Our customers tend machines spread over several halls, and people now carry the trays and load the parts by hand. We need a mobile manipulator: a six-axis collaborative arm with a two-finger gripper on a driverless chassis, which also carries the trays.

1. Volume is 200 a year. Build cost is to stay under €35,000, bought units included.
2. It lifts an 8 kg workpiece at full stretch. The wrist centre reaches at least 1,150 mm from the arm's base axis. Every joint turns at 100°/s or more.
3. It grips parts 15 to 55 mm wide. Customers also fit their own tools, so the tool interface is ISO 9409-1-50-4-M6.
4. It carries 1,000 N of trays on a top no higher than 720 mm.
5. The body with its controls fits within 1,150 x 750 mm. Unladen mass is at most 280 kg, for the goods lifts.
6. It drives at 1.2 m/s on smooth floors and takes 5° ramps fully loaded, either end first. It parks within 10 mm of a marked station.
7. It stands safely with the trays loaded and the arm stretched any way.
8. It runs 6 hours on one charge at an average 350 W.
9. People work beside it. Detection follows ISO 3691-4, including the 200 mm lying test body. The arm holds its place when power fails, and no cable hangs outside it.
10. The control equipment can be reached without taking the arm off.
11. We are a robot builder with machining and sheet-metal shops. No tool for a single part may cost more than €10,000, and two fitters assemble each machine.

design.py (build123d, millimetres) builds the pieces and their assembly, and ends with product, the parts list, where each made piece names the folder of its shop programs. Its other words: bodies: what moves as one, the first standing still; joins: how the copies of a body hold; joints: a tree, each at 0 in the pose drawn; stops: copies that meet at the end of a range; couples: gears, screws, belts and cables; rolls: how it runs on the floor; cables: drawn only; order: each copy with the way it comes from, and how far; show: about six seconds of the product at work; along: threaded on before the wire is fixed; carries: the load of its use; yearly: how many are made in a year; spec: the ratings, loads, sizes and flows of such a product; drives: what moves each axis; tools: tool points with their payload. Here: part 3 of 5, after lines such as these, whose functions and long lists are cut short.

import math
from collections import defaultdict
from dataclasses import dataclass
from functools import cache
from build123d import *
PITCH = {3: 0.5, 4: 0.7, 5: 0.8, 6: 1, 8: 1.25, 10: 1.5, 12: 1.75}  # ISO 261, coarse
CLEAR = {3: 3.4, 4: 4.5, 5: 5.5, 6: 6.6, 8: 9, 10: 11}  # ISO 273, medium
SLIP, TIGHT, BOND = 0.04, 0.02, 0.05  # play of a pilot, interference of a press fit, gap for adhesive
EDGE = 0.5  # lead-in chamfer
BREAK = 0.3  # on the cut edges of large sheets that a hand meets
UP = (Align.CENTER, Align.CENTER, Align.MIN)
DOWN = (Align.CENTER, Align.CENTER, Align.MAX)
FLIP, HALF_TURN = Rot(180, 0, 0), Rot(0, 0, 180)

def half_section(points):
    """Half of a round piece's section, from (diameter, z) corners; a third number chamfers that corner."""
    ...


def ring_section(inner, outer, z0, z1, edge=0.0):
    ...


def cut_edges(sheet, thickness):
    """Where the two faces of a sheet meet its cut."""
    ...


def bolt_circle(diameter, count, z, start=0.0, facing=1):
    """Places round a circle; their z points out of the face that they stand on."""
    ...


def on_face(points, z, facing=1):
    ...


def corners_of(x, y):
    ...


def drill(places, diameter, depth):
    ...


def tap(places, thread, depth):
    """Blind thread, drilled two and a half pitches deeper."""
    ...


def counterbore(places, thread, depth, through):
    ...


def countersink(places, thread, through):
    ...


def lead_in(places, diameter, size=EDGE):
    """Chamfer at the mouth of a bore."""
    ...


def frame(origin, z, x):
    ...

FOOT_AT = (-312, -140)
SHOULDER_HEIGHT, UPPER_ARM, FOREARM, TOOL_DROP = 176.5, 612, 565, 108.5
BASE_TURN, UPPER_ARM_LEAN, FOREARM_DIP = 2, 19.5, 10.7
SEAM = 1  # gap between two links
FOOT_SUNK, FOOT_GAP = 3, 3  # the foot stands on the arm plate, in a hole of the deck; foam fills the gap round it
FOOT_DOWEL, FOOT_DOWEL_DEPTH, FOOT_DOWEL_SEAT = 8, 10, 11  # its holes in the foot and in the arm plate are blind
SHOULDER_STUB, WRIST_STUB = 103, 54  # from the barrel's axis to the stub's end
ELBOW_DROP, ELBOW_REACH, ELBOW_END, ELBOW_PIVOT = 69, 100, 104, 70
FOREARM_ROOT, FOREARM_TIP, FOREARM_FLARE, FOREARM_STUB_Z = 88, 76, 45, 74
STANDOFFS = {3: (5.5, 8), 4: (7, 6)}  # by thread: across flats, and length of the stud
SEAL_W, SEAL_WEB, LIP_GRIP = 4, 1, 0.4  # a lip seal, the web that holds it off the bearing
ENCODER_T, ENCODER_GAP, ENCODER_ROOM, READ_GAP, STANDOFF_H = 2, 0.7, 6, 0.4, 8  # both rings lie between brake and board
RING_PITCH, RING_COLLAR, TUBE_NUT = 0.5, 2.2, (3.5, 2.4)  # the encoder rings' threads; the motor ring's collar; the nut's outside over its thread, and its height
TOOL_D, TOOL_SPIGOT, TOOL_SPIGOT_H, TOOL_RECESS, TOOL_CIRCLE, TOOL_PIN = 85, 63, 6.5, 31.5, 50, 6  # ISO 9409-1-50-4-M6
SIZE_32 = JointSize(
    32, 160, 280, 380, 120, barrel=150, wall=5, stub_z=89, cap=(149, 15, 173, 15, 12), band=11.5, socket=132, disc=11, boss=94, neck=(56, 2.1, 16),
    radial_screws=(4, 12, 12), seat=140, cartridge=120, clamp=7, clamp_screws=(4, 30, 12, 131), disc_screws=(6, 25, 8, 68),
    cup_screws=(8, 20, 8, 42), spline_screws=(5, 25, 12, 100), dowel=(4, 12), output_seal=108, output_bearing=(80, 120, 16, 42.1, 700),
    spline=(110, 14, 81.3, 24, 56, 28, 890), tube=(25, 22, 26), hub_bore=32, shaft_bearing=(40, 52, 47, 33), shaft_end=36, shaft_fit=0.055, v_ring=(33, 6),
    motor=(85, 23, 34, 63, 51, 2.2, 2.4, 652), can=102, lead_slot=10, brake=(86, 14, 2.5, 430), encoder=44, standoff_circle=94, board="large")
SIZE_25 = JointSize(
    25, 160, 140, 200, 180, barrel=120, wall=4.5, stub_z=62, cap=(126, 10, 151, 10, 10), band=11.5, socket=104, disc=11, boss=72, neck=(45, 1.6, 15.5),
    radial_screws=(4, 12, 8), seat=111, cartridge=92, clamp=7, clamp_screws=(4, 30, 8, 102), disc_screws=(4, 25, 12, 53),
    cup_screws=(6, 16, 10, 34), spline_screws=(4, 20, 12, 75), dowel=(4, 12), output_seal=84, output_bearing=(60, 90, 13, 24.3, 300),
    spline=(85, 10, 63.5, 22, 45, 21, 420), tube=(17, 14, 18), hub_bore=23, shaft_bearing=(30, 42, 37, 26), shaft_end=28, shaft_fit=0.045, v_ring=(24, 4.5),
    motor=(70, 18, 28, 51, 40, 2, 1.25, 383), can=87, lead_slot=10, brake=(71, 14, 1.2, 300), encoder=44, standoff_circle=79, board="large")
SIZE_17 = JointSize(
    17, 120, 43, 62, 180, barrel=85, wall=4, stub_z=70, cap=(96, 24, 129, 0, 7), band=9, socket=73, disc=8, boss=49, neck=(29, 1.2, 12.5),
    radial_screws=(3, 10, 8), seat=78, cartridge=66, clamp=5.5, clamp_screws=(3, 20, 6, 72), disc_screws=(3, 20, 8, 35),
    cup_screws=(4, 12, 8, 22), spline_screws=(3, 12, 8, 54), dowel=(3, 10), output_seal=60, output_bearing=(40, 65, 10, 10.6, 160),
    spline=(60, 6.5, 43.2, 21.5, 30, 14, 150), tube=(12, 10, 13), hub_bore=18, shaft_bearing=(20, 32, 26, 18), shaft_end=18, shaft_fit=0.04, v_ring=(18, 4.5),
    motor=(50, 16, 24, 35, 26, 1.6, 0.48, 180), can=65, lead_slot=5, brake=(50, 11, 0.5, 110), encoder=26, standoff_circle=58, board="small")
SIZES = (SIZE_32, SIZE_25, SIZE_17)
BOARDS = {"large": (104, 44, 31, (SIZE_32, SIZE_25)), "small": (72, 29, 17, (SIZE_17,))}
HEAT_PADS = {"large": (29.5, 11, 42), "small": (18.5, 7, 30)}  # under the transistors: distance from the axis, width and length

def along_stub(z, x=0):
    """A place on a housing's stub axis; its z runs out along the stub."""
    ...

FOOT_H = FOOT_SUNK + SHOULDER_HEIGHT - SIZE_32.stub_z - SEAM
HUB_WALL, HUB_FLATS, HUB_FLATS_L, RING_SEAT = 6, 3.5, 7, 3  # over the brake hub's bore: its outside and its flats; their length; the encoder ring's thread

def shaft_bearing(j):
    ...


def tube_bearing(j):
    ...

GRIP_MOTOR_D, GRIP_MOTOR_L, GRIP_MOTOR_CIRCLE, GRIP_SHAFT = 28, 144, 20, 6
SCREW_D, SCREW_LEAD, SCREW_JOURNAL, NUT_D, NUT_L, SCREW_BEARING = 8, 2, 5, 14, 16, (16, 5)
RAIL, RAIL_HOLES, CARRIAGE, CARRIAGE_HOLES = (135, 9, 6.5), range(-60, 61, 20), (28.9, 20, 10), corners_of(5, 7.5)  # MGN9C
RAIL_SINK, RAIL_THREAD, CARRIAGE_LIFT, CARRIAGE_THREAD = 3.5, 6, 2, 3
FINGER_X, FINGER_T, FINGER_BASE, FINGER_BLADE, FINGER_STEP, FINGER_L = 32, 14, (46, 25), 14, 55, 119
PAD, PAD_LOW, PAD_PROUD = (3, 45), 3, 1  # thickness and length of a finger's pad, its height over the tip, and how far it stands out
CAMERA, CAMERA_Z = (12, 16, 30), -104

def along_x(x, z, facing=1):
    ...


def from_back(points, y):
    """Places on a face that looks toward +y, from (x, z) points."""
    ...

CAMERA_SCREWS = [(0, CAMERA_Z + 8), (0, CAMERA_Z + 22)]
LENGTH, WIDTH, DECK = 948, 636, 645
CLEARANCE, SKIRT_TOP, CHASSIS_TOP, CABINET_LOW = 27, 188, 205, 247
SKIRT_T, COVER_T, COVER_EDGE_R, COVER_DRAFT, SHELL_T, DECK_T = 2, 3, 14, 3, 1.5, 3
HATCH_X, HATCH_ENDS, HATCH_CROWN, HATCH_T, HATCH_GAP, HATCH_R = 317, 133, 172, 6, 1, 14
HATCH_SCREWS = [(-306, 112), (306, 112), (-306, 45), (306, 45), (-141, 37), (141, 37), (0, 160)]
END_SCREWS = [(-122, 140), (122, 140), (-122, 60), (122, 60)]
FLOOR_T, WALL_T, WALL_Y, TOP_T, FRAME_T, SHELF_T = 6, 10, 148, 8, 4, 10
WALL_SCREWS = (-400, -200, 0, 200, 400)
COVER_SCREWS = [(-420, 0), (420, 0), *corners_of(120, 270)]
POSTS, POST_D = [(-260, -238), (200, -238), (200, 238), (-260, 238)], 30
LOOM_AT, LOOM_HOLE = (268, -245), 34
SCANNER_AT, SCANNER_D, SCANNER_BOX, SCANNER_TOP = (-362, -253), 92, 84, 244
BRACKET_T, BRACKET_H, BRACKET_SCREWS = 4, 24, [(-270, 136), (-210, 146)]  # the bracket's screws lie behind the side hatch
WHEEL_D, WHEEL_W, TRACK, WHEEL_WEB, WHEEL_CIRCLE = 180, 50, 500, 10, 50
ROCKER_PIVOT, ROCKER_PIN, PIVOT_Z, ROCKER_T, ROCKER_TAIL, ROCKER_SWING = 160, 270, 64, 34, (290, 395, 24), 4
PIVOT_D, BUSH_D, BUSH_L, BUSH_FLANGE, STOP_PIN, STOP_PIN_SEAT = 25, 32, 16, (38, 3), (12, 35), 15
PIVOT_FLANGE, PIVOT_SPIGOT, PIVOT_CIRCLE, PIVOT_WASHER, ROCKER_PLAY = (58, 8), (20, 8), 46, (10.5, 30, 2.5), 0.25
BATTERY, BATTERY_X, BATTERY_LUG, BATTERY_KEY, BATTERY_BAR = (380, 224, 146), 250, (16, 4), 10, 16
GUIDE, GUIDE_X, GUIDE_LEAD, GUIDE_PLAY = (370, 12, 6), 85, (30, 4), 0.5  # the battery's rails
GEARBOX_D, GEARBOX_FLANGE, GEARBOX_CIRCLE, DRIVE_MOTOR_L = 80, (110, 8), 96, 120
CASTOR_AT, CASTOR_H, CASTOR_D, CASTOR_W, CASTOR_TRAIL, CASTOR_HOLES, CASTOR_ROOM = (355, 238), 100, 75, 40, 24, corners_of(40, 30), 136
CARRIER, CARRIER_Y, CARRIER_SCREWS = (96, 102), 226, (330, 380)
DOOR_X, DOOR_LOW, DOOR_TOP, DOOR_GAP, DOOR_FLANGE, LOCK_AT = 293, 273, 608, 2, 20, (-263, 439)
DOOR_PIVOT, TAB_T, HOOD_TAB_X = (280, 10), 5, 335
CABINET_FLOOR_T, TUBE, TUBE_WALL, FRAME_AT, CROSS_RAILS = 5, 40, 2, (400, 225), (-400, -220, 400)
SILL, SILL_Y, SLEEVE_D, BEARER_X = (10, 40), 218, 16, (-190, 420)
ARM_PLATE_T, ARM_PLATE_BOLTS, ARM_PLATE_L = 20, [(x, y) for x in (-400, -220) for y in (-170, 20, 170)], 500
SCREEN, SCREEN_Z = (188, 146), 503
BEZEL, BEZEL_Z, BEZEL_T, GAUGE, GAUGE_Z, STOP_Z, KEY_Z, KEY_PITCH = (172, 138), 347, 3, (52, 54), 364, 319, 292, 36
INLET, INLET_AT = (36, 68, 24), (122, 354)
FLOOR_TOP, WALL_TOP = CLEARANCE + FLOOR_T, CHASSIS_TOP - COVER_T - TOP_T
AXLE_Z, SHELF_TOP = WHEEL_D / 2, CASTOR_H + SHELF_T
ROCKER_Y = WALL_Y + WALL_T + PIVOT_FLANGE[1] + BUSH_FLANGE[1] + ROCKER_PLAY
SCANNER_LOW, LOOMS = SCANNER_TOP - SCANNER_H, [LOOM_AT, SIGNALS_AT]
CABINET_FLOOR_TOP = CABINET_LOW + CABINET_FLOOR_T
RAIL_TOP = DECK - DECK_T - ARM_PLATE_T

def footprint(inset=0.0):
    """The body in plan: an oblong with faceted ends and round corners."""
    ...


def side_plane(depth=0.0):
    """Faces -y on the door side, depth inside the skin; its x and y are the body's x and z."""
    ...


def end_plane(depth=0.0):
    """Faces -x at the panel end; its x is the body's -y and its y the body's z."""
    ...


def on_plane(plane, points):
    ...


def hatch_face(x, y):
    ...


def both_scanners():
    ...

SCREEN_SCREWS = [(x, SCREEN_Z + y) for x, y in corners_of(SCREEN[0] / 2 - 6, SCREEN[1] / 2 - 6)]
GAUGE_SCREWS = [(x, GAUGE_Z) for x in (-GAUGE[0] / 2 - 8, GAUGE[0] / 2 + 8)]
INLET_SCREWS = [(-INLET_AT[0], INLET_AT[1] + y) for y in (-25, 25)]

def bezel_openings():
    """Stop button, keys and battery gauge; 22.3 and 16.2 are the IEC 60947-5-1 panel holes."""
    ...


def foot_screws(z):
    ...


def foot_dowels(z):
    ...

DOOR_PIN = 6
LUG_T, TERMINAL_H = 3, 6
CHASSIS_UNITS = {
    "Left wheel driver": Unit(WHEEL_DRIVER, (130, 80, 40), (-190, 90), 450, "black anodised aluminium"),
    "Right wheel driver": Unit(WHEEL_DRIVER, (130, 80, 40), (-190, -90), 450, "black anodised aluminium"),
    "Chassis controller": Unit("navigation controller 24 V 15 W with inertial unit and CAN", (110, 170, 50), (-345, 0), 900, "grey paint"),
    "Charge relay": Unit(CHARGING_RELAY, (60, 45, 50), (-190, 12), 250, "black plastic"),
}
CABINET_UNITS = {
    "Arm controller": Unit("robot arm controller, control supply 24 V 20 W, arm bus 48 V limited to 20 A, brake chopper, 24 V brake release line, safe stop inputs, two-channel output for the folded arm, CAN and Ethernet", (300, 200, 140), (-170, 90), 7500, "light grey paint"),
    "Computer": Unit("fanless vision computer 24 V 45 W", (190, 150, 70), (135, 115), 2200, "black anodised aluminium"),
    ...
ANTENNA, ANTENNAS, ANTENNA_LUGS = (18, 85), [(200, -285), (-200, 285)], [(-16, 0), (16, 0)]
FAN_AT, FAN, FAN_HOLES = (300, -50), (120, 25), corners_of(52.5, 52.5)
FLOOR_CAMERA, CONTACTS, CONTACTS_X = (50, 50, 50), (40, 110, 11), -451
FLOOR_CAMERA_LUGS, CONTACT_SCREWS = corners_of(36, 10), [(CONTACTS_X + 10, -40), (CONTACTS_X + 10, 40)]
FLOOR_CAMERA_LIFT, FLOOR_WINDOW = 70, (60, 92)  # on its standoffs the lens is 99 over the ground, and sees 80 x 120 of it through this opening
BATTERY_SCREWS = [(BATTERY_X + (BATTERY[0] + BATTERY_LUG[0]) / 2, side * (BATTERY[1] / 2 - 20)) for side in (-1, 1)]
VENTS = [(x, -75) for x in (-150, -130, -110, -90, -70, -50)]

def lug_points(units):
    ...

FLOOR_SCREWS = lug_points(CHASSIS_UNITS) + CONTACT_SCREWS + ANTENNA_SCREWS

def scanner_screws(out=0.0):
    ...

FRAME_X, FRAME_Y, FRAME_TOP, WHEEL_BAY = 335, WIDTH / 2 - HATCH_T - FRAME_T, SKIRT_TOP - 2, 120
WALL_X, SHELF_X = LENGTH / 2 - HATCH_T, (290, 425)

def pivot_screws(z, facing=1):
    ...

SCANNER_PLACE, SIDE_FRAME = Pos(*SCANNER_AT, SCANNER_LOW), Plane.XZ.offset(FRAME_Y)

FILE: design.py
def make_castor_shelf():
    """As it lies at the near corner under the arm; z = 0 is its middle plane."""
    with BuildPart() as shelf:
        with BuildSketch():
            with Locations((-SHELF_X[1], -FRAME_Y)):
                Rectangle(SHELF_X[1] - SHELF_X[0], FRAME_Y - WALL_Y - WALL_T, align=(Align.MIN, Align.MIN))
            add(footprint(SKIRT_T + 2), mode=Mode.INTERSECT)
        extrude(amount=SHELF_T / 2, both=True)
        drill(on_face([(x - CASTOR_AT[0], y - CASTOR_AT[1]) for x, y in CASTOR_HOLES], SHELF_T / 2), 8, SHELF_T)
    return shelf.part


WALL_POINTS = [(x, side * (WALL_Y + WALL_T / 2)) for side in (-1, 1) for x in WALL_SCREWS]


def make_top_plate():
    with BuildPart() as plate:
        with BuildSketch():
            add(footprint(COVER_EDGE_R + 2))
            with Locations(*both_scanners()):
                Circle(SCANNER_D / 2 + 14, mode=Mode.SUBTRACT)
            with Locations((-200, 0), (200, 0)):
                RectangleRounded(300, 220, 30, mode=Mode.SUBTRACT)
            with Locations(LOOM_AT):
                Circle(LOOM_HOLE / 2, mode=Mode.SUBTRACT)
        extrude(amount=TOP_T)
        countersink(on_face(POSTS, 0, -1), 10, TOP_T)
        countersink(on_face(WALL_POINTS, TOP_T), 5, TOP_T)
        drill(on_face(COVER_SCREWS, TOP_T), 5, TOP_T)
    return plate.part


POST_L = CABINET_LOW - WALL_TOP - TOP_T


def make_post():
    with BuildPart() as post:
        revolve(ring_section(10, POST_D, 0, POST_L, EDGE), Axis.Z)
    return post.part


PIVOT_LOW, TAIL_LOW = PIVOT_Z - AXLE_Z, SHELF_TOP - AXLE_Z  # from the wheel's axis
CARRIER_THREAD = 17


def rocker_outline():
    eye, lug, (knee, tail, depth) = BUSH_FLANGE[0] / 2 + 5, STOP_PIN[0] / 2 + 8, ROCKER_TAIL
    with BuildSketch() as outline:
        Polygon((0, PIVOT_LOW - lug), (ROCKER_PIVOT, PIVOT_LOW - eye), (ROCKER_PIN + lug, PIVOT_LOW - lug), (knee, TAIL_LOW), (tail, TAIL_LOW), (tail, TAIL_LOW + depth),
                (knee - depth, TAIL_LOW + depth), (ROCKER_PIVOT + eye, 5), (0, 5), align=None)
        Circle(GEARBOX_FLANGE[0] / 2)
        fillet(outline.vertices().filter_by(lambda v: v.X < tail - 1), 9)
    return outline.sketch


def gearbox_screws(z):
    return bolt_circle(GEARBOX_CIRCLE, 6, z)


def carrier_threads():
    return [frame((x, TAIL_LOW, 0), (0, -1, 0), (1, 0, 0)) for x in CARRIER_SCREWS]


def make_rocker():
    """x = 0 is the wheel's axis and z = 0 the rocker's middle plane. It serves on both sides: the stop pin is pressed from either face against the web between its two seats."""
    face, sides = ROCKER_T / 2, lambda x, y: on_face([(x, y)], ROCKER_T / 2) + on_face([(x, y)], -ROCKER_T / 2, -1)
    with BuildPart() as rocker:
        extrude(rocker_outline(), face, both=True)
        for spot, bore in (((0, 0), GEARBOX_D), ((ROCKER_PIVOT, PIVOT_LOW), BUSH_D)):
            drill(on_face([spot], face), bore, ROCKER_T)
            lead_in(sides(*spot), bore)
        drill(sides(ROCKER_PIN, PIVOT_LOW), STOP_PIN[0] - TIGHT, STOP_PIN_SEAT)
        lead_in(sides(ROCKER_PIN, PIVOT_LOW), STOP_PIN[0] - TIGHT)
        drill(gearbox_screws(face), 6, ROCKER_T)
        tap(carrier_threads(), 8, CARRIER_THREAD)
    return rocker.part


def carrier_points():
    return [(x - CASTOR_AT[0], ROCKER_Y + ROCKER_T / 2 - CASTOR_AT[1]) for x in CARRIER_SCREWS]


def make_castor_carrier():
    """Reaches out from under the rocker's tail; the castor's swivel is x = y = 0 and z = 0 the middle plane."""
    with BuildPart() as carrier:
        with BuildSketch():
            with Locations((0, CARRIER_Y - CASTOR_AT[1])):
                RectangleRounded(*CARRIER, 10)
            with Locations(*carrier_points()):
                Circle(CLEAR[8] / 2, mode=Mode.SUBTRACT)
        extrude(amount=SHELF_T / 2, both=True)
        drill(on_face(CASTOR_HOLES, SHELF_T / 2), 8, SHELF_T)
    return carrier.part


def make_rocker_bush():
    with BuildPart() as bush:
        revolve(half_section([(PIVOT_D + 0.04, BUSH_FLANGE[1]), (BUSH_FLANGE[0], BUSH_FLANGE[1]), (BUSH_FLANGE[0], 0), (BUSH_D, 0),
                              (BUSH_D, BUSH_FLANGE[1] - BUSH_L, EDGE), (PIVOT_D + 0.04, BUSH_FLANGE[1] - BUSH_L)]), Axis.Z)
    return bush.part


PIVOT_L, PIVOT_THREAD = ROCKER_T + 2 * (BUSH_FLANGE[1] + ROCKER_PLAY), 20


def rocker_pin_section():
    (flange, thick), journal, spigot, end = PIVOT_FLANGE, PIVOT_D - SLIP, PIVOT_SPIGOT[0] - SLIP, -PIVOT_FLANGE[1] - PIVOT_SPIGOT[1]
    return half_section([(0, end), (spigot, end, EDGE), (spigot, -thick), (flange, -thick, EDGE), (flange, 0, EDGE), (journal, 0), (journal, PIVOT_L, EDGE), (0, PIVOT_L)])


def make_rocker_pin():
    """Its flange is screwed to the long wall's outside; the rocker floats between the flange's face, z = 0, and a washer on the pin's end."""
    with BuildPart() as pin:
        revolve(rocker_pin_section(), Axis.Z)
        drill(pivot_screws(0), 6, PIVOT_FLANGE[1])
        tap([Pos(0, 0, PIVOT_L)], 10, PIVOT_THREAD)
    return pin.part


HUB_Z = TRACK / 2 - 15 - ROCKER_Y - ROCKER_T  # the output flange, outside the rocker's face


def make_wheel_drive():
    """z = 0 bears on the rocker's outer face."""
    body = GEARBOX_D - SLIP
    with BuildPart() as drive:
        revolve(half_section([(0, -ROCKER_T), (body, -ROCKER_T, 1), (body, 0), (GEARBOX_FLANGE[0], 0), (GEARBOX_FLANGE[0], GEARBOX_FLANGE[1], 1), (GEARBOX_D, GEARBOX_FLANGE[1]),
                              (GEARBOX_D, HUB_Z - 6, 1), (64.2, HUB_Z - 6), (64.2, HUB_Z - 22), (0, HUB_Z - 22)]), Axis.Z)
        with BuildSketch(Plane.XY.offset(-ROCKER_T)):
            RectangleRounded(60, 60, 13)
        extrude(amount=-DRIVE_MOTOR_L)
        drill(gearbox_screws(GEARBOX_FLANGE[1]), CLEAR[6], GEARBOX_FLANGE[1])
    return drive.part


def wheel_screws(z):
    return bolt_circle(WHEEL_CIRCLE, 6, z)


def make_drive_flange():
    with BuildPart() as flange:
        revolve(half_section([(0, HUB_Z - 21.9), (64, HUB_Z - 21.9), (64, HUB_Z, EDGE), (31.5 - SLIP, HUB_Z), (31.5 - SLIP, HUB_Z + 6, EDGE), (0, HUB_Z + 6)]), Axis.Z)
        drill(wheel_screws(HUB_Z), 6, 13)
    return flange.part


def make_drive_wheel():
    """A polyurethane tyre on a dished hub; z = 0 bears on the gearbox's flange."""
    inner, outer, rim = -10, WHEEL_W - 10, WHEEL_D - 44
    with BuildPart() as wheel:
        revolve(half_section([(31.5, 0, EDGE), (rim, 0, 4), (rim, inner), (WHEEL_D, inner, 4), (WHEEL_D, outer, 4), (rim, outer), (rim, WHEEL_WEB, 4), (31.5, WHEEL_WEB)]), Axis.Z)
        drill(wheel_screws(WHEEL_WEB), CLEAR[6], WHEEL_WEB)
    return wheel.part


CASTOR_PLATE, CASTOR_RACE, FORK_T = (100, 85, 4), (56, 9), 4


def make_castor_plate():
    with BuildPart() as plate:
        with BuildSketch(Plane.XY.offset(CASTOR_H)):
            RectangleRounded(*CASTOR_PLATE[:2], 6)
            with Locations(*CASTOR_HOLES):
                Circle(4.1, mode=Mode.SUBTRACT)
        extrude(amount=-CASTOR_PLATE[2])
        low = CASTOR_H - CASTOR_PLATE[2] - CASTOR_RACE[1]
        revolve(half_section([(0, CASTOR_H - 1), (CASTOR_RACE[0], CASTOR_H - 1), (CASTOR_RACE[0], low, 2), (12, low), (12, low - FORK_T - 0.2), (24, low - FORK_T - 0.2), (24, low - FORK_T - 3), (0, low - FORK_T - 3)]), Axis.Z)
    return plate.part


def make_castor_fork():
    top, axle, inside = CASTOR_H - CASTOR_PLATE[2] - CASTOR_RACE[1] - 0.05, CASTOR_D / 2, CASTOR_W + 4
    with BuildPart() as fork:
        with BuildSketch(Plane.XZ):
            Polygon((-22, top), (-22, top - 10), (CASTOR_TRAIL - 8, axle - 9), (CASTOR_TRAIL + 10, axle - 9), (CASTOR_TRAIL + 10, axle + 9), (26, top), align=None)
        extrude(amount=inside / 2 + FORK_T, both=True)
        with Locations((0, 0, top - FORK_T)):
            Box(200, inside, 200, align=DOWN, mode=Mode.SUBTRACT)
        drill([Pos(0, 0, top)], 12.1, FORK_T)
        with Locations(Pos(CASTOR_TRAIL, 0, axle) * Rot(90, 0, 0)):
            Cylinder(6, inside + 2 * FORK_T)
    return fork.part


def make_castor_wheel():
    tread = CASTOR_W / 2
    half = [(12.06, tread + 1.9), (32, tread + 1.9), (32, tread - 4), (56, tread - 4), (58, tread), (CASTOR_D, tread, 3)]
    with BuildPart() as wheel:
        revolve(half_section(half + [(p[0], -p[1], *p[2:]) for p in half[::-1]]), Axis.Z)
    return wheel.part


# ---------------------------------------------------------------- Cabinet: frame and fittings
# The hood rests on the arm plate and the deck bearers alone. It has room round the floor, and its tabs are drawn down on picked shims through wide holes
HOOD_SCREW_INSET, HOOD_PLAY, HOOD_HOLE, HOOD_SHIM, HOOD_WASHER = 17, 3, 10, (5.5, 20, 3), (5.3, 15, 1.2)
HOOD_SCREWS = corners_of(HOOD_TAB_X, WIDTH / 2 - SHELL_T - HOOD_SCREW_INSET)
UPRIGHT_L, LONG_RAIL_L, CROSS_RAIL_L = RAIL_TOP - TUBE - CABINET_FLOOR_TOP, 2 * FRAME_AT[0] + TUBE, 2 * FRAME_AT[1] - TUBE

def make_cabinet_floor():
    with BuildPart() as floor:
        with BuildSketch():
            add(footprint(SHELL_T + HOOD_PLAY))
            with Locations(*LOOMS):
                Circle(LOOM_HOLE / 2, mode=Mode.SUBTRACT)
            with Locations(*POSTS, *corners_of(*FRAME_AT)):  # post screws, and drains under the uprights
                Circle(CLEAR[10] / 2, mode=Mode.SUBTRACT)
            with Locations(*HOOD_SCREWS):
                Circle(HOOD_HOLE / 2, mode=Mode.SUBTRACT)
            with Locations(*VENTS, *[(FAN_AT[0] + k * 14, FAN_AT[1]) for k in range(-2, 3)]):
                SlotOverall(90, 8, rotation=90, mode=Mode.SUBTRACT)
        extrude(amount=CABINET_FLOOR_T)
        chamfer(cut_edges(floor.part, CABINET_FLOOR_T), BREAK)
        drill(on_face(lug_points(CABINET_UNITS) + [(FAN_AT[0] + x, FAN_AT[1] + y) for x, y in FAN_HOLES], CABINET_FLOOR_T), 4, CABINET_FLOOR_T)
    return floor.part


def frame_tube(length, side=TUBE):
    with BuildPart() as tube:
        with BuildSketch():
            RectangleRounded(side, side, 2 * TUBE_WALL)
            RectangleRounded(side - 2 * TUBE_WALL, side - 2 * TUBE_WALL, TUBE_WALL, mode=Mode.SUBTRACT)
        extrude(amount=length / 2, both=True)
    return tube.part


def make_upright():
    return frame_tube(UPRIGHT_L)


def make_long_rail():
    return frame_tube(LONG_RAIL_L)


SILL_L, BEARER_L = 2 * FRAME_AT[0] - TUBE, BEARER_X[1] - BEARER_X[0]


def make_sill():
    """Stands on edge, and carries the uprights' load to the posts."""
    with BuildPart() as sill:
        Box(*SILL[::-1], SILL_L)
    return sill.part


def make_deck_bearer():
    return frame_tube(BEARER_L, ARM_PLATE_T)


def make_rail_sleeve():
    """Welded through a cross rail, so that the arm plate's screw clamps solid steel."""
    with BuildPart() as sleeve:
        revolve(ring_section(8, SLEEVE_D - 0.2, 0, TUBE, EDGE), Axis.Z)
    return sleeve.part


def cross_rail_holes():
    return [along_x(TUBE / 2, y) for x, y in ARM_PLATE_BOLTS if x == CROSS_RAILS[0]]


def make_cross_rail():
    with BuildPart() as rail:
        add(frame_tube(CROSS_RAIL_L))
        drill(cross_rail_holes(), SLEEVE_D, TUBE)
    return rail.part


def make_arm_plate():
    """Spreads the arm's moment into the two front cross rails; z = 0 is its top."""
    with BuildPart() as plate:
        with BuildSketch():
            with Locations(((CROSS_RAILS[0] + CROSS_RAILS[1]) / 2, 0)):
                RectangleRounded(CROSS_RAILS[1] - CROSS_RAILS[0] + TUBE, ARM_PLATE_L, 12)
            with Locations(FOOT_AT):
                Circle(LOOM_HOLE / 2, mode=Mode.SUBTRACT)
        extrude(amount=-ARM_PLATE_T)
        counterbore(on_face(ARM_PLATE_BOLTS, 0), 8, 9, ARM_PLATE_T)
        drill(foot_screws(0), 8, ARM_PLATE_T)
        drill(foot_dowels(0), FOOT_DOWEL - TIGHT, FOOT_DOWEL_SEAT)
    return plate.part


def make_hood_tab():
    """Its edge y = 0 is welded to the shell."""
    with BuildPart() as tab:
        with BuildSketch() as outline:
            Rectangle(50, 28, align=(Align.CENTER, Align.MIN))
            fillet(outline.vertices().group_by(Axis.Y)[-1], 6)
        extrude(amount=TAB_T)
        drill([Pos(0, HOOD_SCREW_INSET, TAB_T)], 5, TAB_T)
    return tab.part


def make_hinge_tab():
    """z is the door's pivot; the edge toward -y is welded to the shell."""
    with BuildPart() as tab:
        with BuildSketch() as outline:
            with Locations((-14, SHELL_T - DOOR_PIVOT[1])):
                Rectangle(60, 22, align=(Align.MIN, Align.MIN))
            fillet(outline.vertices().group_by(Axis.Y)[-1], 6)
        extrude(amount=TAB_T)
        drill([Pos(0, 0, TAB_T)], DOOR_PIN - TIGHT, TAB_T)
    return tab.part


DOOR_STOP = (20, 60, 20)


def make_door_stop():
    with BuildPart() as stop:
        Box(*DOOR_STOP, align=UP)
    return stop.part


# ---------------------------------------------------------------- Cabinet: panel and locks (z = 0 is the face that they sit on)
def make_bezel():
    with BuildPart() as bezel:
        with BuildSketch():
            with Locations((0, BEZEL_Z)):
                RectangleRounded(*BEZEL, 10)
            add(bezel_openings(), mode=Mode.SUBTRACT)
        extrude(amount=BEZEL_T)
        drill(on_face(GAUGE_SCREWS, BEZEL_T), 3, BEZEL_T)
    return bezel.part


def make_battery_gauge():
    """Comes from behind; z = 0 is the shell's inner face."""
    with BuildPart() as gauge:
        with BuildSketch(Plane.XY.offset(-16)):
            RectangleRounded(*GAUGE, 1)
        extrude(amount=16 + SHELL_T + BEZEL_T + 0.5)
        Box(GAUGE[0] + 28, 14, 1.5, align=DOWN)
        drill(on_face([(x, 0) for x, _ in GAUGE_SCREWS], 0), CLEAR[3], 1.5)
    return gauge.part


def make_screen():
    with BuildPart() as screen:
        with BuildSketch():
            RectangleRounded(*SCREEN, 3)
        extrude(amount=6)
        chamfer(screen.faces().sort_by(Axis.Z)[-1].edges(), 1.5)
        with Locations((0, 0, 6)):
            Box(SCREEN[0] - 14, SCREEN[1] - 14, 0.6, align=DOWN, mode=Mode.SUBTRACT)
        with BuildSketch():
            RectangleRounded(SCREEN[0] - 24, SCREEN[1] - 24, 3)
        extrude(amount=-28)
        drill(on_face([(x, y - SCREEN_Z) for x, y in SCREEN_SCREWS], 0, -1), 3, 5)
    return screen.part


def make_push_button(hole):
    with BuildPart() as button:
        revolve(half_section([(0, -32), (hole - 4, -32), (hole - 4, -22), (hole, -22), (hole, 0), (hole + 3, 0), (hole + 3, 2, 1), (hole - 2, 2), (hole - 2, 3.5, 0.8), (0, 3.5)]), Axis.Z)
    return button.part


def make_stop_button():
    with BuildPart() as button:
        revolve(half_section([(0, -42), (20, -42), (20, -16), (22, -16), (22, 0), (28, 0), (28, 9, 2), (18, 9), (18, 17), (31, 17, 1), (31, 32, 4), (0, 33)]), Axis.Z)
    return button.part


def make_charging_inlet():
    """A socket under a sprung blue flap."""
    with BuildPart() as inlet:
        with BuildSketch():
            RectangleRounded(*INLET[:2], 7)
        extrude(amount=INLET[2])
        fillet(inlet.faces().sort_by(Axis.Z)[-1].edges(), 4)
        Cylinder(12.5, 22, align=DOWN)
        drill(on_face([(0, y - INLET_AT[1]) for _, y in INLET_SCREWS], 0, -1), 3, 8)
    return inlet.part


CAM_PLAY, CAM_REACH, CAM_T, CAM_SQUARE = 0.4, 36, 2, 8
LOCK_L = SHELL_T + DOOR_STOP[2] + CAM_PLAY - 0.1
CAM_BACK = -LOCK_L - 0.1 - CAM_T


def make_lock_barrel():
    with BuildPart() as barrel:
        with BuildSketch():
            Circle(19 / 2)
            Rectangle(16, 20, mode=Mode.INTERSECT)
        extrude(amount=-LOCK_L)
        revolve(half_section([(0, 0), (23, 0), (23, 3, 1.2), (0, 3)]), Axis.Z)
        drill([Pos(0, 0, 3)], 13.1, LOCK_L + 3)
    return barrel.part


def make_lock_plug():
    with BuildPart() as plug:
        revolve(ring_section(0, 13, -LOCK_L - 0.1, 3.4), Axis.Z)
        Box(CAM_SQUARE, CAM_SQUARE, -CAM_BACK, align=DOWN)
        drill([Pos(0, 0, CAM_BACK) * FLIP], 5, 9)
        with Locations((0, 0, 3.4)):
            Box(1.8, 8, 8, align=DOWN, mode=Mode.SUBTRACT)
    return plug.part


def make_lock_cam():
    """Its tip lies behind the door stop."""
    with BuildPart() as cam:
        with BuildSketch(Plane.XY.offset(-LOCK_L - 0.1)):
            with Locations(((9 - CAM_REACH) / 2, 0)):
                RectangleRounded(CAM_REACH + 9, 16, 5)
            Rectangle(CAM_SQUARE, CAM_SQUARE, mode=Mode.SUBTRACT)
        extrude(amount=-CAM_T)
    return cam.part


def turned(degrees):
    """Unit vector in the arm's plane, so many degrees above level."""
    return Vector(math.cos(math.radians(degrees)), 0, math.sin(math.radians(degrees)))


ARM = Pos(*FOOT_AT, DECK) * Rot(0, 0, BASE_TURN)
X, Y, Z = Vector(1, 0, 0), Vector(0, 1, 0), Vector(0, 0, 1)
UPWARD, FORWARD = turned(90 + UPPER_ARM_LEAN), turned(-FOREARM_DIP)
UPPER_ARM_Y = SHOULDER_STUB + SEAM + SIZE_32.stub_z
FOREARM_Y = UPPER_ARM_Y - SIZE_25.stub_z - ELBOW_DROP
WRIST_Y = FOREARM_Y + FOREARM_STUB_Z + SEAM + WRIST_STUB
SHOULDER = Z * SHOULDER_HEIGHT
ELBOW = SHOULDER + UPWARD * UPPER_ARM
WRIST = ELBOW + FORWARD * FOREARM
TOOL_AXIS = WRIST + Y * WRIST_Y + X * (SIZE_17.stub_z + SEAM + WRIST_STUB)
J1 = ARM * frame(SHOULDER - Z * SIZE_32.stub_z, Z, Y)
J2 = ARM * frame(SHOULDER + Y * (SHOULDER_STUB + SEAM), Y, UPWARD)
J3 = ARM * frame(ELBOW + Y * (UPPER_ARM_Y - SIZE_25.stub_z), Y, -UPWARD)
J4 = ARM * frame(WRIST + Y * (FOREARM_Y + FOREARM_STUB_Z), -Y, -FORWARD)
J5 = ARM * frame(WRIST + Y * WRIST_Y + X * SIZE_17.stub_z, -X, -Y)
J6 = ARM * frame(TOOL_AXIS - Z * SIZE_17.stub_z, Z, -X)
# The same axes as the driven side of each joint sees them
OUT1 = Pos(*FOOT_AT, DECK - FOOT_SUNK + FOOT_H + SEAM)
OUT2 = J1 * along_stub(SIZE_32.stub_z, SHOULDER_STUB + SEAM)
OUT3 = ARM * frame(ELBOW + Y * (UPPER_ARM_Y - SIZE_25.stub_z), Y, FORWARD)
OUT4 = J5 * along_stub(SIZE_17.stub_z, WRIST_STUB + SEAM)
OUT5 = J6 * along_stub(SIZE_17.stub_z, WRIST_STUB + SEAM)
OUT6 = J6 * HALF_TURN


# ---------------------------------------------------------------- What each piece is
WHITE, SILVER, BLACK, STEEL = "#f1f2f4 paint", "aluminium", "black anodised aluminium", "steel"
WHITE_PLASTIC, FRAME_GREY, GASKET_GREY = "#f1f2f4 plastic", "dark grey paint", "#b9bcc2 rubber"
ALU, STRONG_ALU, SHEET_ALU, CAST_ALU, MILD, SHEET = "aluminium 6061-T6", "aluminium 7075-T6", "aluminium 5052-H32", "aluminium A356", "mild steel S235", "steel DC01"
PIECES = {}


def made(name, material, finish, **words):
    PIECES[name] = {"folder": name.lower().replace(" ", "_"), "material": material, "finish": finish, **words}


def bought(name, sold_as, grams, material, finish, **words):
    PIECES[name] = {"bought": sold_as, "grams": round(grams, 2), "material": material, "finish": finish, **words}


def thread(d, start, end, male=False, pitch=None):
    return {"male": male, "d": d, "pitch": pitch or PITCH[d], "from": list(start), "to": list(end)}


def tapped(places, d, depth):
    return [thread(d, place.position, (place * Pos(0, 0, -depth)).position) for place in places]


def standard(name, number):
    PIECES[name] = {"bought": number}
    return name


def fastener(kind, number, d, length, locked):
    """Screws go in with thread lock, except those that touch plastics, which it would crack."""
    return standard(f"{kind} screw M{d}x{length}" + (", thread lock" if locked else ""), f"{number} M{d}x{length}")


def cap_screw(d, length, locked=True):
    return fastener("Cap", "ISO4762", d, length, locked)


def sunk_screw(d, length, locked=True):
    return fastener("Countersunk", "ISO10642", d, length, locked)


def button_screw(d, length, locked=True):
    return fastener("Button", "ISO7380", d, length, locked)


def dowel(d, length):
    return standard(f"Dowel {d}x{length}", f"ISO2338 {d}x{length}")


def standoff(d, height):
    name = f"Standoff M{d}x{height:g}"
    bought(name, f"hexagon standoff M{d} x {height:g}, male-female", 0.022 * d ** 2 * height, "brass", "brass",
           threads=[thread(d, (0, 0, 0), (0, 0, -STANDOFFS[d][1]), male=True), *tapped([Pos(0, 0, height)], d, min(height - 1, 8))])
    return name


for casting in ("Foot", "Shoulder housing", "Upper arm", "Elbow", "Forearm", "Wrist housing"):
    made(casting, CAST_ALU, WHITE)
made("Tool flange", ALU, SILVER)
bought("Tool socket", "rear-mounted socket M12 push-pull, Y-coded: 48 V 12 A and two data pairs", 12, "brass", "nickel")
bought("Tool plug", "cable plug M12 push-pull, Y-coded: 48 V 12 A and two data pairs", 12, "PA6", "black plastic")
for band in ("Upper arm band", "Forearm band"):
    made(band, "stainless steel 304", "stainless steel", flexible=True)
for kind in BOARDS:
    made(f"Driver board {kind}", "FR4", "green plastic")
    bought(f"Encoder read head {kind}", f"magnetic encoder read head 3.3 V, SPI, with lead and plug, for two {BOARDS[kind][3][0].encoder} mm rings", 1, "PBT", "black plastic")
    bought(f"Thermal pad {kind}", "thermal gap pad {} x {} x {}, 5 W/mK, one side adhesive".format(*HEAT_PADS[kind][1:], ENCODER_ROOM), 0.018 * math.prod(HEAT_PADS[kind][1:]), "silicone", "grey rubber")
bought("Gauge amplifier", "potted strain gauge amplifier 3.3 V, 24 bit, serial output", 0.3, "PBT", "black plastic")
made("Foot gasket", "foam", GASKET_GREY)
for size in SIZES:
    n, (bore, outer, width, static, grams) = size.number, size.output_bearing
    made(f"Cap {n}", "ABS", WHITE_PLASTIC)
    made(f"Cap gasket {n}", "foam", GASKET_GREY)
    made(f"Seam band {n}", "rubber EPDM", GASKET_GREY)
    made(f"Output flange {n}", STRONG_ALU, SILVER)
    made(f"Torque sensor {n}", STRONG_ALU, SILVER)
    bought(f"Strain gauge {n}", "foil strain gauge 1 kohm, shear pattern", 0.01, "polyimide", "#c98a2b plastic")
    made(f"Output hub {n}", STRONG_ALU, SILVER)
    made(f"Cable tube {n}", ALU, SILVER)
    made(f"Clamp ring {n}", ALU, SILVER)
    made(f"Bearing housing {n}", ALU, SILVER)
    made(f"Motor housing {n}", ALU, SILVER)
    made(f"Motor shaft {n}", "alloy steel 42CrMo4", STEEL)
    made(f"Brake hub {n}", "alloy steel 42CrMo4", STEEL)
    made(f"Rear cover {n}", ALU, SILVER)
    made(f"Encoder bracket {n}", ALU, SILVER)
    made(f"Cable plate {n}", SHEET_ALU, SILVER)
    for part, share in (("outer", 0.52), ("inner", 0.48)):
        bought(f"Output bearing {part} {n}", f"crossed roller bearing {bore} x {outer} x {width}, split outer ring, {static} kN", share * grams, "bearing steel", STEEL)
        bought(f"Shaft bearing {part} {n}", "thin section ball bearing {} x {} x {}, sealed".format(*shaft_bearing(size)), share * size.shaft_bearing[3], "bearing steel", STEEL)
        bought(f"Tube bearing {part} {n}", "thin section ball bearing {} x {} x {}, sealed".format(*tube_bearing(size)), share * 0.26 * size.tube[0], "bearing steel", STEEL)
    for part, share in (("Circular spline", 0.48), ("Flexspline", 0.17), ("Wave generator", 0.35)):
        bought(f"{part} {n}", f"strain wave reducer, high-torque cup component set, size {n}, {size.ratio}:1", share * size.spline[6], "steel", STEEL)
    motor = "frameless torque motor {} x {}, 48 V, {} N m, stator and rotor set".format(*size.motor[:2], size.motor[6])
    bought(f"Stator {n}", motor, 0.45 * size.motor[7], "steel", "dark grey paint")
    bought(f"Windings {n}", motor, 0.3 * size.motor[7], "copper", "copper")
    bought(f"Rotor {n}", motor, 0.25 * size.motor[7], "steel", "nickel")
    for part, share in (("body", 0.94), ("disc", 0.06)):
        bought(f"Brake {part} {n}", f"spring-applied brake {size.brake[2]} N m, 24 V", share * size.brake[3], "steel", "blackened steel")
    bought(f"Shaft seal {n}", f"radial shaft seal {size.shaft_bearing[0]} x {size.shaft_bearing[2]} x {SEAL_W}", 0.1 * n, "rubber NBR", "black rubber")
    bought(f"Output seal {n}", f"radial shaft seal {size.boss} x {size.output_seal} x {SEAL_W}", 0.25 * n, "rubber NBR", "black rubber")
    bought(f"Tube liner {n}", f"flanged nylon sleeve {size.tube[1]} x {size.lined:g}, cut to length", 0.27 * size.tube[1], "PA6", "black plastic")
    bought(f"V-ring {n}", f"V-ring seal for a {size.tube[2]} mm shaft", 0.05 * n, "rubber NBR", "black rubber")
    bought(f"Bearing shim {n}", f"shim ring for a {size.shaft_bearing[1]} mm bearing, picked from 0.2 to 0.7 in steps of 0.025", 0.04 * n, "steel", STEEL)
    hub, tube = size.hub_bore + RING_SEAT, size.tube[0]
    bought(f"Motor encoder ring {n}", f"magnetic absolute encoder ring {size.encoder} on a hub M{hub} x {RING_PITCH}", 0.015 * (size.encoder ** 2 - hub ** 2), "steel", "dark grey plastic",
           threads=[thread(hub, (0, 0, 0), (0, 0, ENCODER_T), pitch=RING_PITCH)])
    bought(f"Output encoder ring {n}", f"magnetic absolute encoder ring {tube} x {size.encoder}", 0.011 * (size.encoder ** 2 - tube ** 2), "steel", "dark grey plastic")
    bought(f"Tube nut {n}", f"slotted ring nut M{tube} x {RING_PITCH}", 0.12 * tube, "brass", "nickel", threads=[thread(tube, (0, 0, 0), (0, 0, TUBE_NUT[1]), pitch=RING_PITCH)])

made("Adapter plate", ALU, SILVER)
bought("Locating pin", f"diamond locating pin {TOOL_PIN}, press-fit shank", 2.4, "steel", STEEL)
made("Adapter block", ALU, SILVER)
made("Gripper body", ALU, BLACK)
made("Gripper cover", SHEET_ALU, BLACK)
made("Motor cap", ALU, BLACK)
made("Motor gear", "steel C45", STEEL)
made("Screw gear", "steel C45", STEEL)
made("Left jaw", STRONG_ALU, BLACK)
made("Right jaw", STRONG_ALU, BLACK)
made("Finger", ALU, SILVER)
bought("Finger pad", f"gripper friction pad {PAD[1]} x {FINGER_T} x {PAD[0]}, 60 Shore A", 2.3, "rubber NBR", "#b9bcc2 rubber")
GRIP_MOTOR = f"brushless servo gear motor {GRIP_MOTOR_D} mm, 48 V 20 W, 5:1, 0.25 N m, with driver, encoder and brake"
bought("Gripper motor", GRIP_MOTOR, 330, "steel", "blackened steel", threads=tapped(bolt_circle(GRIP_MOTOR_CIRCLE, 4, 0, 45), 3, 6))
bought("Gripper motor shaft", GRIP_MOTOR, 6, "steel", STEEL)
for part, grams in (("Ball screw", 50), ("Ball nut", 12)):
    bought(part, f"ball screw {SCREW_D} x {SCREW_LEAD}, right and left hand, with two nuts", grams, "steel", STEEL)
standard("Screw bearing outer", "BEARING 625")
standard("Screw bearing inner", "BEARING 625")
bought("Keeper washer", "large washer ISO 7093 M3", 0.35, "steel", "zinc steel")
bought("Screw bush", "flanged plain bush 5 x 7 x 5", 1, "sintered bronze", "bronze")
bought("Rail", f"miniature profile rail MGN9, {RAIL[0]} long", 51, "steel", STEEL)
bought("Carriage", "miniature profile rail carriage MGN9C, static load 2.55 kN", 16, "steel", STEEL, threads=tapped(on_face(CARRIAGE_HOLES, CARRIAGE[2]), 3, CARRIAGE_THREAD))
bought("Tool camera", "miniature camera 1.6 megapixel with ring light, single-pair Ethernet, 48 V 2 W", 15, "aluminium", BLACK, threads=tapped(from_back([(x, z - CAMERA_Z) for x, z in CAMERA_SCREWS], 0), 3, 8))

for plate in ("Floor plate", "Long wall", "Side frame", "End frame", "Battery bar", "Battery guide", "Castor shelf"):
    made(plate, MILD, WHITE)
made("Side skirt", SHEET, WHITE)
made("Top plate", MILD, FRAME_GREY)
made("Top cover", "ABS", WHITE_PLASTIC)
made("Side hatch", "ABS", WHITE_PLASTIC)
made("End panel", "ABS", WHITE_PLASTIC)
made("Post", "free-cutting steel 11SMnPb30", "blackened steel")
made("Rocker", ALU, SILVER)
made("Rocker pin", "alloy steel 42CrMo4", "blackened steel")
made("Castor carrier", MILD, "zinc steel")
made("Scanner bracket", MILD, "zinc steel")
bought("Rocker bush", f"flanged plain bush {PIVOT_D} x {BUSH_D} x {BUSH_L}", 40, "sintered bronze", "bronze")
bought("Pivot washer", "large washer ISO 7093 M10", 12, "steel", "zinc steel")
WHEEL_DRIVE = "wheel drive: servo motor 48 V 400 W with encoder and 1.3 N m brake, planetary gearbox 20:1"
bought("Wheel drive", WHEEL_DRIVE, 3600, "aluminium", BLACK)
bought("Drive flange", WHEEL_DRIVE, 500, "steel", STEEL, threads=tapped(wheel_screws(HUB_Z), 6, 13))
bought("Drive wheel", f"drive wheel {WHEEL_D} x {WHEEL_W}, polyurethane tyre, 400 kg", 2300, "polyurethane", "dark grey rubber")
for part, grams, material, finish in (("plate", 400, "steel", "zinc steel"), ("fork", 260, "steel", "zinc steel"), ("wheel", 340, "polyurethane", "dark grey rubber")):
    bought(f"Castor {part}", f"heavy-duty swivel castor {CASTOR_D} x {CASTOR_W}, ball bearings, 250 kg", grams, material, finish)
bought("Battery", "LiFePO4 battery 48 V 55 Ah, 15 cells, with BMS on CAN, shunt, 80 A fuse, thermistor and handle", 24000, "aluminium", "dark blue paint")
bought("Laser scanner", "safety laser scanner 24 V 5 W, 270 degrees, two safe outputs and Ethernet", 700, "aluminium", "black plastic", threads=tapped(scanner_screws(), 5, 10))
bought("Antenna", "Wi-Fi antenna 2.4 and 5 GHz on a metal foot", 45, "aluminium", "black plastic")
bought("Floor camera", "code reading camera with ring light, reading distance 100 mm, 24 V 4 W", 220, "aluminium", BLACK)
bought("Charge contacts", "charging contact block, two poles of 60 V 40 A and a pilot pole", 160, "copper", "black plastic")
bought("Chassis grommet", f"rubber grommet {LOOM_HOLE} for an {TOP_T} mm plate", 8, "rubber", "black rubber")
bought("Cabinet grommet", f"rubber grommet {LOOM_HOLE} for a {CABINET_FLOOR_T} mm plate", 7, "rubber", "black rubber")
bought("Arm grommet", f"long rubber grommet {LOOM_HOLE} for a {ARM_PLATE_T} mm plate", 12, "rubber", "black rubber")
for name, unit in (CHASSIS_UNITS | CABINET_UNITS).items():
    bought(name, unit.sold_as, unit.grams, "aluminium", unit.finish)

for plate in ("Cabinet floor", "Upright", "Sill", "Long rail", "Cross rail", "Rail sleeve", "Deck bearer"):
    made(plate, MILD, FRAME_GREY)
made("Arm plate", ALU, SILVER)
for sheet in ("Front shell", "Rear shell", "Door"):
    made(sheet, SHEET, WHITE)
for plate in ("Deck", "Hood tab", "Hinge tab", "Door stop"):
    made(plate, MILD, WHITE)
made("Bezel", SHEET_ALU, BLACK)
standard("Door washer", "NYLON M6")
bought("Hood washer", "large washer ISO 7093 M5", 1.5, "steel", "zinc steel")
bought("Hood shim", f"self-adhesive shim washer {HOOD_SHIM[0]} x {HOOD_SHIM[1]}, picked from 1 to 5 in steps of 0.5", 1, "PA6", "black plastic")
bought("Fan", f"fan {FAN[0]} x {FAN[1]}, 24 V 3 W", 150, "PBT", "black plastic")
bought("Screen", "touch panel 8 inch, 24 V 8 W", 750, "glass", "#14161c plastic", threads=tapped(on_face([(x, y - SCREEN_Z) for x, y in SCREEN_SCREWS], 0, -1), 3, 5))
bought("Battery gauge", "battery gauge 48 V, panel mount", 60, "ABS", "#d9dde3 plastic")
bought("Push button", "lit push button 22 mm, 24 V", 35, "stainless steel", "#35c4a0 plastic", threads=[thread(22, (0, 0, 0), (0, 0, -22), male=True, pitch=1)])
bought("Panel key", "lit push button 16 mm, 24 V", 18, "stainless steel", "#35c4a0 plastic", threads=[thread(16, (0, 0, 0), (0, 0, -22), male=True, pitch=1)])
bought("Emergency stop button", "emergency stop button 22 mm, two break contacts", 55, "PA6", "#c0281e plastic", threads=[thread(22, (0, 0, 0), (0, 0, -16), male=True, pitch=1)])
bought("Charging inlet", "charging socket with flap, 60 V 40 A, with two pilot pins that make last and break first", 90, "PA6", "#1f55c4 plastic", threads=tapped(on_face([(0, y - INLET_AT[1]) for _, y in INLET_SCREWS], 0, -1), 3, 8))
bought("Lock barrel", "cam lock 19 mm", 30, "zinc", "chrome", threads=[thread(19, (0, 0, 0), (0, 0, -LOCK_L), male=True, pitch=1)])
bought("Lock plug", "cam lock 19 mm", 15, "brass", "chrome", threads=tapped([Pos(0, 0, CAM_BACK) * FLIP], 5, 9))
bought("Lock cam", f"straight lock cam {CAM_REACH}", 12, "steel", "zinc steel")
RING_NUT_H = 3
for d in (16, 19, 22):
    bought(f"Ring nut M{d}", f"panel nut M{d} x 1", 0.2 * d, "brass", "nickel", threads=[thread(d, (0, 0, 0), (0, 0, RING_NUT_H), pitch=1)])


# ---------------------------------------------------------------- Where each copy lies, and the order of assembly
PLACES, BODIES, BUILT = defaultdict(list), defaultdict(list), {}
JOINS, JOINTS, COUPLES, DRIVES, STOPS, CASTORS, ORDER = [], [], [], [], [], [], []


def put(piece, body, *places):
    """Adds copies of a piece to a body, and gives their names."""
    names = [f"{piece}-{len(PLACES[piece]) + k + 1}" for k in range(len(places))]
    PLACES[piece] += places
    BODIES[body] += names
    return names


def copies(piece, shape):
    return [place * shape for place in PLACES[piece]]


def join(these, those, how):
    JOINS.extend([this, that, how] for this in these for that in those)


def outward(place):
    return Plane(place).z_dir


def step(names, way=None, travel=None):
    return {"put": names} if way is None else {"put": names, "from": list(way), "travel": travel}


def by_path(names, *moves):
    return {"put": names, "path": [list(move) for move in moves]}


def group(name, *steps):
    return {"group": name, "steps": list(steps)}


def one_by_one(piece, body, places, travel=40):
    """Screws that each come from their own side."""
    return [step(put(piece, body, place), outward(place), travel) for place in places]


def hinge(name, on, moves, place, **words):
    JOINTS.append({"name": name, "type": "hinge", "on": on, "moves": moves, "at": list(place.position), "axis": list(outward(place)), **words})


def lay_castor(name, body, x, y):
    fork, wheel = f"{name} castor fork", f"{name} castor wheel"
    swivel, axle = Pos(x, y, 0) * HALF_TURN, Pos(x - CASTOR_TRAIL, y, CASTOR_D / 2) * Rot(-90, 0, 0)
    castor = put("Castor plate", body, swivel) + put("Castor fork", fork, swivel) + put("Castor wheel", wheel, axle)
    hinge(f"{name} castor swivel", body, fork, swivel * Pos(0, 0, CASTOR_H - CASTOR_PLATE[2] - CASTOR_RACE[1]))
    hinge(wheel, fork, wheel, axle)
    CASTORS.append([wheel, castor[2]])
    ORDER.extend([step(castor, -Z, 120), step(put(cap_screw(8, 12), body, *[swivel * p for p in on_face(CASTOR_HOLES, CASTOR_H - CASTOR_PLATE[2], -1)]), -Z, 120)])


def lay_rocker(side, hand, wall):
    """A beam on a pin, with the drive wheel at one end and the rear castor's carrier at the other."""
    body, rocker_body, wheel_body, out = "chassis", f"{hand} rocker", f"{hand} wheel", Y * side
    facing = lambda x, y, z=PIVOT_Z: frame((x, side * y, z), out, X)
    face, root = facing(0, ROCKER_Y + ROCKER_T, AXLE_Z), facing(ROCKER_PIVOT, WALL_Y + WALL_T + PIVOT_FLANGE[1])
    rocker = put("Rocker", rocker_body, Plane.XZ.offset(-side * (ROCKER_Y + ROCKER_T / 2)).location * Pos(0, AXLE_Z))
    bushes = put("Rocker bush", rocker_body, facing(ROCKER_PIVOT, ROCKER_Y) * FLIP, facing(ROCKER_PIVOT, ROCKER_Y + ROCKER_T))
    pin = put(dowel(*STOP_PIN), rocker_body, facing(ROCKER_PIN, ROCKER_Y + STOP_PIN_SEAT) * FLIP)
    drive = put("Wheel drive", rocker_body, face) + put("Drive flange", wheel_body, face)
    carrier = on_face([(CASTOR_AT[0], side * CASTOR_AT[1])], CASTOR_H + SHELF_T / 2, side)
    join(bushes + pin, rocker, "press")  # the bushes are sold r6 oversize, and drawn at their nominal size
    ORDER.extend([
        by_path(put("Rocker pin", body, root), out * 15, Z * 170),
        by_path(put(cap_screw(6, 16), body, *[root * p for p in pivot_screws(-PIVOT_FLANGE[1] - WALL_T, -1)]), -out * 20, Z * 160),
        group(rocker_body, step(rocker), step(bushes[:1], -out, 20), step(bushes[1:], out, 20), step(pin, -out, 35)),
        by_path([f"@{rocker_body}"], out * 48, Z * 200), step(put("Pivot washer", body, root * Pos(0, 0, PIVOT_L)), out, 60),
        step(put(cap_screw(10, 20), body, root * Pos(0, 0, PIVOT_L + PIVOT_WASHER[2])), out, 150),
        step(drive, out, 290), step(put(cap_screw(6, 20), rocker_body, *[face * p for p in gearbox_screws(GEARBOX_FLANGE[1])]), out, 140),
        by_path(put("Drive wheel", wheel_body, face * Pos(0, 0, HUB_Z)), out * 18, -Z * 200),
        step(put(cap_screw(6, 20), wheel_body, *[face * p for p in wheel_screws(HUB_Z + WHEEL_WEB)]), out, 100),
        by_path(put("Castor carrier", rocker_body, *carrier), out * (CASTOR_AT[1] - CARRIER_Y), -Z * 130),
        step(put(cap_screw(8, 25), rocker_body, *on_face([(x, side * (ROCKER_Y + ROCKER_T / 2)) for x in CARRIER_SCREWS], CASTOR_H, -1)), -Z, 130)])
    # Standing on the floor, its two wheels set its angle
    hinge(rocker_body, body, rocker_body, frame(root.position, Y, X), range=[-ROCKER_SWING, ROCKER_SWING], holds_by="load")
    hinge(wheel_body, rocker_body, wheel_body, frame((0, side * TRACK / 2, AXLE_Z), Y, X))
    STOPS.extend({"joint": rocker_body, "at": end, "between": [pin[0], wall]} for end in (-ROCKER_SWING, ROCKER_SWING))
    DRIVES.append({"joint": wheel_body, "by": drive, "rated": 24, "peak": 60, "speed": 900, "brake": True})

def lay_chassis():
    """The welded frame with its skirts, running gear, battery, drives' electronics and covers."""
    body, both = "chassis", (Location(), HALF_TURN)
    floor = put("Floor plate", body, Pos(0, 0, CLEARANCE))
    walls = put("Long wall", body, Plane.XZ.offset(WALL_Y).location, Plane.XZ.offset(-WALL_Y - WALL_T).location)
    ends = put("End frame", body, *[turn * end_plane(HATCH_T + FRAME_T).location for turn in both])
    shelves = put("Castor shelf", body, *[Pos(0, 0, CASTOR_H + SHELF_T / 2) * flip for flip in (Location(), FLIP)])
    sides = put("Side frame", body, *[turn * SIDE_FRAME.location for turn in both])
    skirts = put("Side skirt", body, *both)
    guides = put("Battery guide", body, *[on_face([(GUIDE_X, side * (BATTERY[1] / 2 + GUIDE_PLAY))], FLOOR_TOP + GUIDE[2] / 2, side)[0] for side in (-1, 1)])
    join(walls + ends + sides + skirts + guides, floor, "weld")  # MIG fillets, stitched
    join(ends, walls, "weld")
    join(shelves[:1], [walls[0], sides[0]], "weld")
    join(shelves[1:], [walls[1], sides[1]], "weld")
    bar = put("Battery bar", body, frame((BATTERY_X - (BATTERY[0] + BATTERY_BAR) / 2 - 0.5, 0, FLOOR_TOP + BATTERY_LUG[1] + BATTERY_BAR / 2 + 0.5), Y, Z))
    join(bar, walls, "weld")
    lifted = FLOOR_TOP + FLOOR_CAMERA_LIFT
    ORDER.extend([step(floor), step(walls + guides, Z, 200), step(ends + bar, Z, 200), step(shelves, Z, 120), step(sides, Z, 200), step(skirts[:1], -Y, 200), step(skirts[1:], Y, 200),
                  step(put(standoff(4, FLOOR_CAMERA_LIFT), body, *on_face(FLOOR_CAMERA_LUGS, FLOOR_TOP)), Z, 200), step(put("Floor camera", body, Pos(0, 0, lifted)), Z, 200),
                  step(put(cap_screw(4, 8), body, *on_face(FLOOR_CAMERA_LUGS, lifted + LUG_T)), Z, 200)])

    for side, hand, wall in ((-1, "right", walls[0]), (1, "left", walls[1])):
        lay_castor(f"front {hand}", body, -CASTOR_AT[0], side * CASTOR_AT[1])
        lay_rocker(side, hand, wall)
        lay_castor(f"rear {hand}", f"{hand} rocker", CASTOR_AT[0], side * CASTOR_AT[1])

    fitted = [put(name, body, Pos(*unit.at, FLOOR_TOP))[0] for name, unit in CHASSIS_UNITS.items()] + put("Antenna", body, *on_face(ANTENNAS, FLOOR_TOP))
    ORDER.extend([
        step(fitted, Z, 200), step(put("Charge contacts", body, Pos(CONTACTS_X, 0, FLOOR_TOP)), -X, 60), step(put("Battery", body, Pos(BATTERY_X, 0, FLOOR_TOP)), X, 450),
        step(put(cap_screw(4, 8), body, *on_face(FLOOR_SCREWS, FLOOR_TOP + LUG_T)) + put(cap_screw(6, 16), body, *on_face(BATTERY_SCREWS, FLOOR_TOP + BATTERY_KEY)), Z, 200)])

    top = WALL_TOP + TOP_T
    ORDER.extend([
        group("top plate", step(put("Top plate", body, Pos(0, 0, WALL_TOP))), step(put("Post", body, *on_face(POSTS, top)), Z, 20),
              step(put(sunk_screw(10, 25), body, *on_face(POSTS, WALL_TOP, -1)), -Z, 40), step(put("Chassis grommet", body, Pos(*LOOM_AT, WALL_TOP)), Z, 20)),
        step(["@top plate"], Z, 100), step(put(sunk_screw(5, 20), body, *on_face(WALL_POINTS, top)), Z, 80),
        step(put("Top cover", body, Location()), Z, 80), step(put(button_screw(5, 10, locked=False), body, *on_face(COVER_SCREWS, CHASSIS_TOP)), Z, 70)])
    for turn, name in zip(both, ("front scanner", "rear scanner")):
        at, out, inward = turn * SCANNER_PLACE, outward(turn * SIDE_FRAME.location), outward(turn * along_x(0, 0))
        ORDER.extend([
            group(name, step(put("Laser scanner", body, at)), step(put("Scanner bracket", body, turn), inward, 20),
                  step(put(cap_screw(5, 12), body, *[at * p for p in scanner_screws(BRACKET_T)]), inward, 130)),
            by_path([f"@{name}"], Z * (WALL_TOP - 2 - SCANNER_TOP), inward * 196, -Z * 35, out * 12, -Z * 25, out * 118),  # the side step clears the pivot's screw
            step(put(sunk_screw(4, 12), body, *[turn * p for p in on_plane(SIDE_FRAME.offset(FRAME_T), BRACKET_SCREWS)]), out, 30)])
    for turn in both:
        for piece, at, screws in (("Side hatch", turn * side_plane().location, [Pos(x, y, hatch_face(x, y)) for x, y in HATCH_SCREWS]), ("End panel", turn * end_plane().location, on_face(END_SCREWS, 0))):
            ORDER.extend([step(put(piece, body, at), outward(at), 30),
                          step([put(sunk_screw(4, 8 if p.position.Z < 0 else 10, locked=False), body, at * p)[0] for p in screws], outward(at), 30)])


DOOR_OPENS = round(2 * math.degrees(math.atan2(DOOR_X - DOOR_PIVOT[0], DOOR_PIVOT[1])), 1)  # until it meets the opening's edge
